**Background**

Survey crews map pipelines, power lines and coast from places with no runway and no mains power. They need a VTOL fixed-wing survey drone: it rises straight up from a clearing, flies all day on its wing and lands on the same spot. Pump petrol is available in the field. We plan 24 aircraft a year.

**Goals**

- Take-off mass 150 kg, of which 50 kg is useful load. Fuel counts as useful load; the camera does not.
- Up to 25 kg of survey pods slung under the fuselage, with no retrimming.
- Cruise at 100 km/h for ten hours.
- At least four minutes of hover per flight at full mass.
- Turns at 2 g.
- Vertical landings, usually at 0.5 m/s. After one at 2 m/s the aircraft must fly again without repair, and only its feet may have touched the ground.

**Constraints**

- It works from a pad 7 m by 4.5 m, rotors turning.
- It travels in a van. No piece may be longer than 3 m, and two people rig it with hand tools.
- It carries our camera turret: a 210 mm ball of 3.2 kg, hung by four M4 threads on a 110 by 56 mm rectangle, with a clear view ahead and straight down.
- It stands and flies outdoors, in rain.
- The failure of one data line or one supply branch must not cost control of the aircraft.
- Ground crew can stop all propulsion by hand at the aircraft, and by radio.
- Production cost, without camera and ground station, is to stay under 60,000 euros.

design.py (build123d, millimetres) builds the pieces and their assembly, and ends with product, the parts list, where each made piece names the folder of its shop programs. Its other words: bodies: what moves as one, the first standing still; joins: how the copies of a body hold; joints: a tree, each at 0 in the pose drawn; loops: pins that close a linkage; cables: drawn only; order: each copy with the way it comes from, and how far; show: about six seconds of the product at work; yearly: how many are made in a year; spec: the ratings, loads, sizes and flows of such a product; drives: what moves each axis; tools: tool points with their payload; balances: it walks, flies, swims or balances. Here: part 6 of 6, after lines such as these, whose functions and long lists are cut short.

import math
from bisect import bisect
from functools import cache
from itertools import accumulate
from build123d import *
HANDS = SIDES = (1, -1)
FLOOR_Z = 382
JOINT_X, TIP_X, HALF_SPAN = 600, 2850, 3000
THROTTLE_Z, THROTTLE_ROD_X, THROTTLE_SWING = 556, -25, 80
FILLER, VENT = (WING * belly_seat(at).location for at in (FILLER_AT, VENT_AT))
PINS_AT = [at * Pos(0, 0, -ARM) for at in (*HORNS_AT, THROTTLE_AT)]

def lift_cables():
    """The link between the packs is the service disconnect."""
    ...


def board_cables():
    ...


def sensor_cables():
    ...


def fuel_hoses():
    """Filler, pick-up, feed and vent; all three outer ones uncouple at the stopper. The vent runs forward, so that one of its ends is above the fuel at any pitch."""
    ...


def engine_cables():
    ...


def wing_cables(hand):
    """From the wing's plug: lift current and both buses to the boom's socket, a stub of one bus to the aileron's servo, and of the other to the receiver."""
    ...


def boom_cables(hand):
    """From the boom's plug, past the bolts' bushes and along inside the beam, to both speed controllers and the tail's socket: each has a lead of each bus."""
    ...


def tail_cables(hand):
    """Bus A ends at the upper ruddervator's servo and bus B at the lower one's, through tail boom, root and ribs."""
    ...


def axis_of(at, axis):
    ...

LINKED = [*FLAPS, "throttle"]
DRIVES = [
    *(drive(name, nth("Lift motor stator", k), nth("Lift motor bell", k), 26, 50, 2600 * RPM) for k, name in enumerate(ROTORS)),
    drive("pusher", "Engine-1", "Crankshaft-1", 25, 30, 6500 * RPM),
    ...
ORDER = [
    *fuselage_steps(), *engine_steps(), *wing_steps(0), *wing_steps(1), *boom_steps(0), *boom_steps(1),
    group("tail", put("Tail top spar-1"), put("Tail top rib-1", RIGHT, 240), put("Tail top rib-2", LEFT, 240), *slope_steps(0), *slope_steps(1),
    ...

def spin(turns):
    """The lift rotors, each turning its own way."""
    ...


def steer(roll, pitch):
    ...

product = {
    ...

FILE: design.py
    "loops": [{"between": [name + " pushrod", name], **axis_of(at, "x")} for name, at in zip(LINKED, PINS_AT)],  # ball ends that work as hinges
    "drives": DRIVES,
    "tools": [{"on": "Tank floor-1", "at": [0, 0, FLOOR_Z], "payload_kg": 50}],  # 23 kg of fuel on this floor, the rest on the hard points under it
    "balances": True,
    # Lift rail: two 12S packs in series, 88.8 V, 260 A in hover and 700 A for seconds, through the 400 A fuse and the contactor to the covered busbars, then
    #   by the wing and boom connectors (400 A a pole) to four speed controllers (200 A peak). Each drives its motor by three phase leads, reads its encoder,
    #   and brakes and parks it. In wing-borne flight the charger steps 24 V up to 100.8 V, 7 A, and feeds the packs' side of the contactor through a 10 A fuse.
    # 24 V rail, 7.5 A in cruise and 13 A with all servos at their peak: starter-generator by the power unit, or either 6S backup battery. Each has its own
    #   20 A fuse ahead of the diodes that join them on the power board, and each branch a fuse behind them: each bus of each side (a ruddervator's servo, and
    #   the aileron's servo or the satellite receiver), turret, radio, both 5 V converters, and the two stop lines. The charger takes 31 A from the power unit.
    # Stop lines: each passes a switch that the autopilot holds on, and drops at the ground station's command, and then a contact of the stop button on the nose.
    #   One feeds the contactor's coil; the other the engine controller with ignition, pump, fuel valve, throttle servo and fuel level, and the starter relay's coil.
    # Starter: 45 A from the first backup battery, through the starter relay and its 60 A fuse to the power unit. A third switch on the board closes the relay only
    #   while the engine cranks or the pusher is turned level; the power unit charges each backup at 2 A through its own diode, so a fault in it can't draw them down.
    # 5 V rails, 2 x 2 A: two converters on the power board; autopilot, and from it air data and rangefinder.
    # CAN, 500 kbit/s: buses A and B have their own plugs on the board and their own leads. Each is a trunk 8 m long from tail to tail, with 120 ohms in its last
    #   plugs and stubs of 2.3 m at most; no trunk loops through a unit. Every speed controller has a stub from each. A: upper ruddervators, left aileron, right
    #   receiver. B: lower ruddervators, right aileron, left receiver, engine controller, power unit and charger. Either bus alone flies and lands the aircraft.
    # Video and the turret's commands go by Ethernet between turret and radio. There are no brakes or fans.
    # Leads end in keyed plugs or lugs, and hoses in clips or couplings; but for the busbars' lugs these are left off
    "cables": [*lift_cables(), *board_cables(), *sensor_cables(), *fuel_hoses(), *engine_cables(),
               *(c for h in HANDS for c in wing_cables(h) + boom_cables(h) + tail_cables(h))],
    "order": ORDER,
    "show": [
        {"move": {**spin(4), "pusher": 720}, "seconds": 1.5, "steady": True},
        {"move": {**spin(7), "pusher": 2160, "throttle": THROTTLE_SWING, **steer(0, -20), "camera tilt": 45}, "seconds": 1.2, "steady": True},
        {"move": {"pusher": 3600, **steer(20, 25), "camera pan": 90, "camera tilt": 90}, "seconds": 1.2, "steady": True},
        {"move": {"pusher": 5040, **steer(-20, -25), "camera pan": -90, "camera tilt": 30}, "seconds": 1.2, "steady": True},
        {"move": {**spin(11), "pusher": 5760, "throttle": 0, **steer(0, 0), "camera pan": 0, "camera tilt": 0}, "seconds": 1.5, "steady": True},
    ],
    "spec": {"grams": 100000, "size": [2 * HALF_SPAN, None, None], "volts": 88.8, "use": "outdoor",
             "flows": [{"of": "air", "bar": 0.1, "in": list((VENT * Pos(0, 0, 5)).position), "out": list((VENT * Pos(0, 0, -17)).position), "bore": 2.5}]},
}
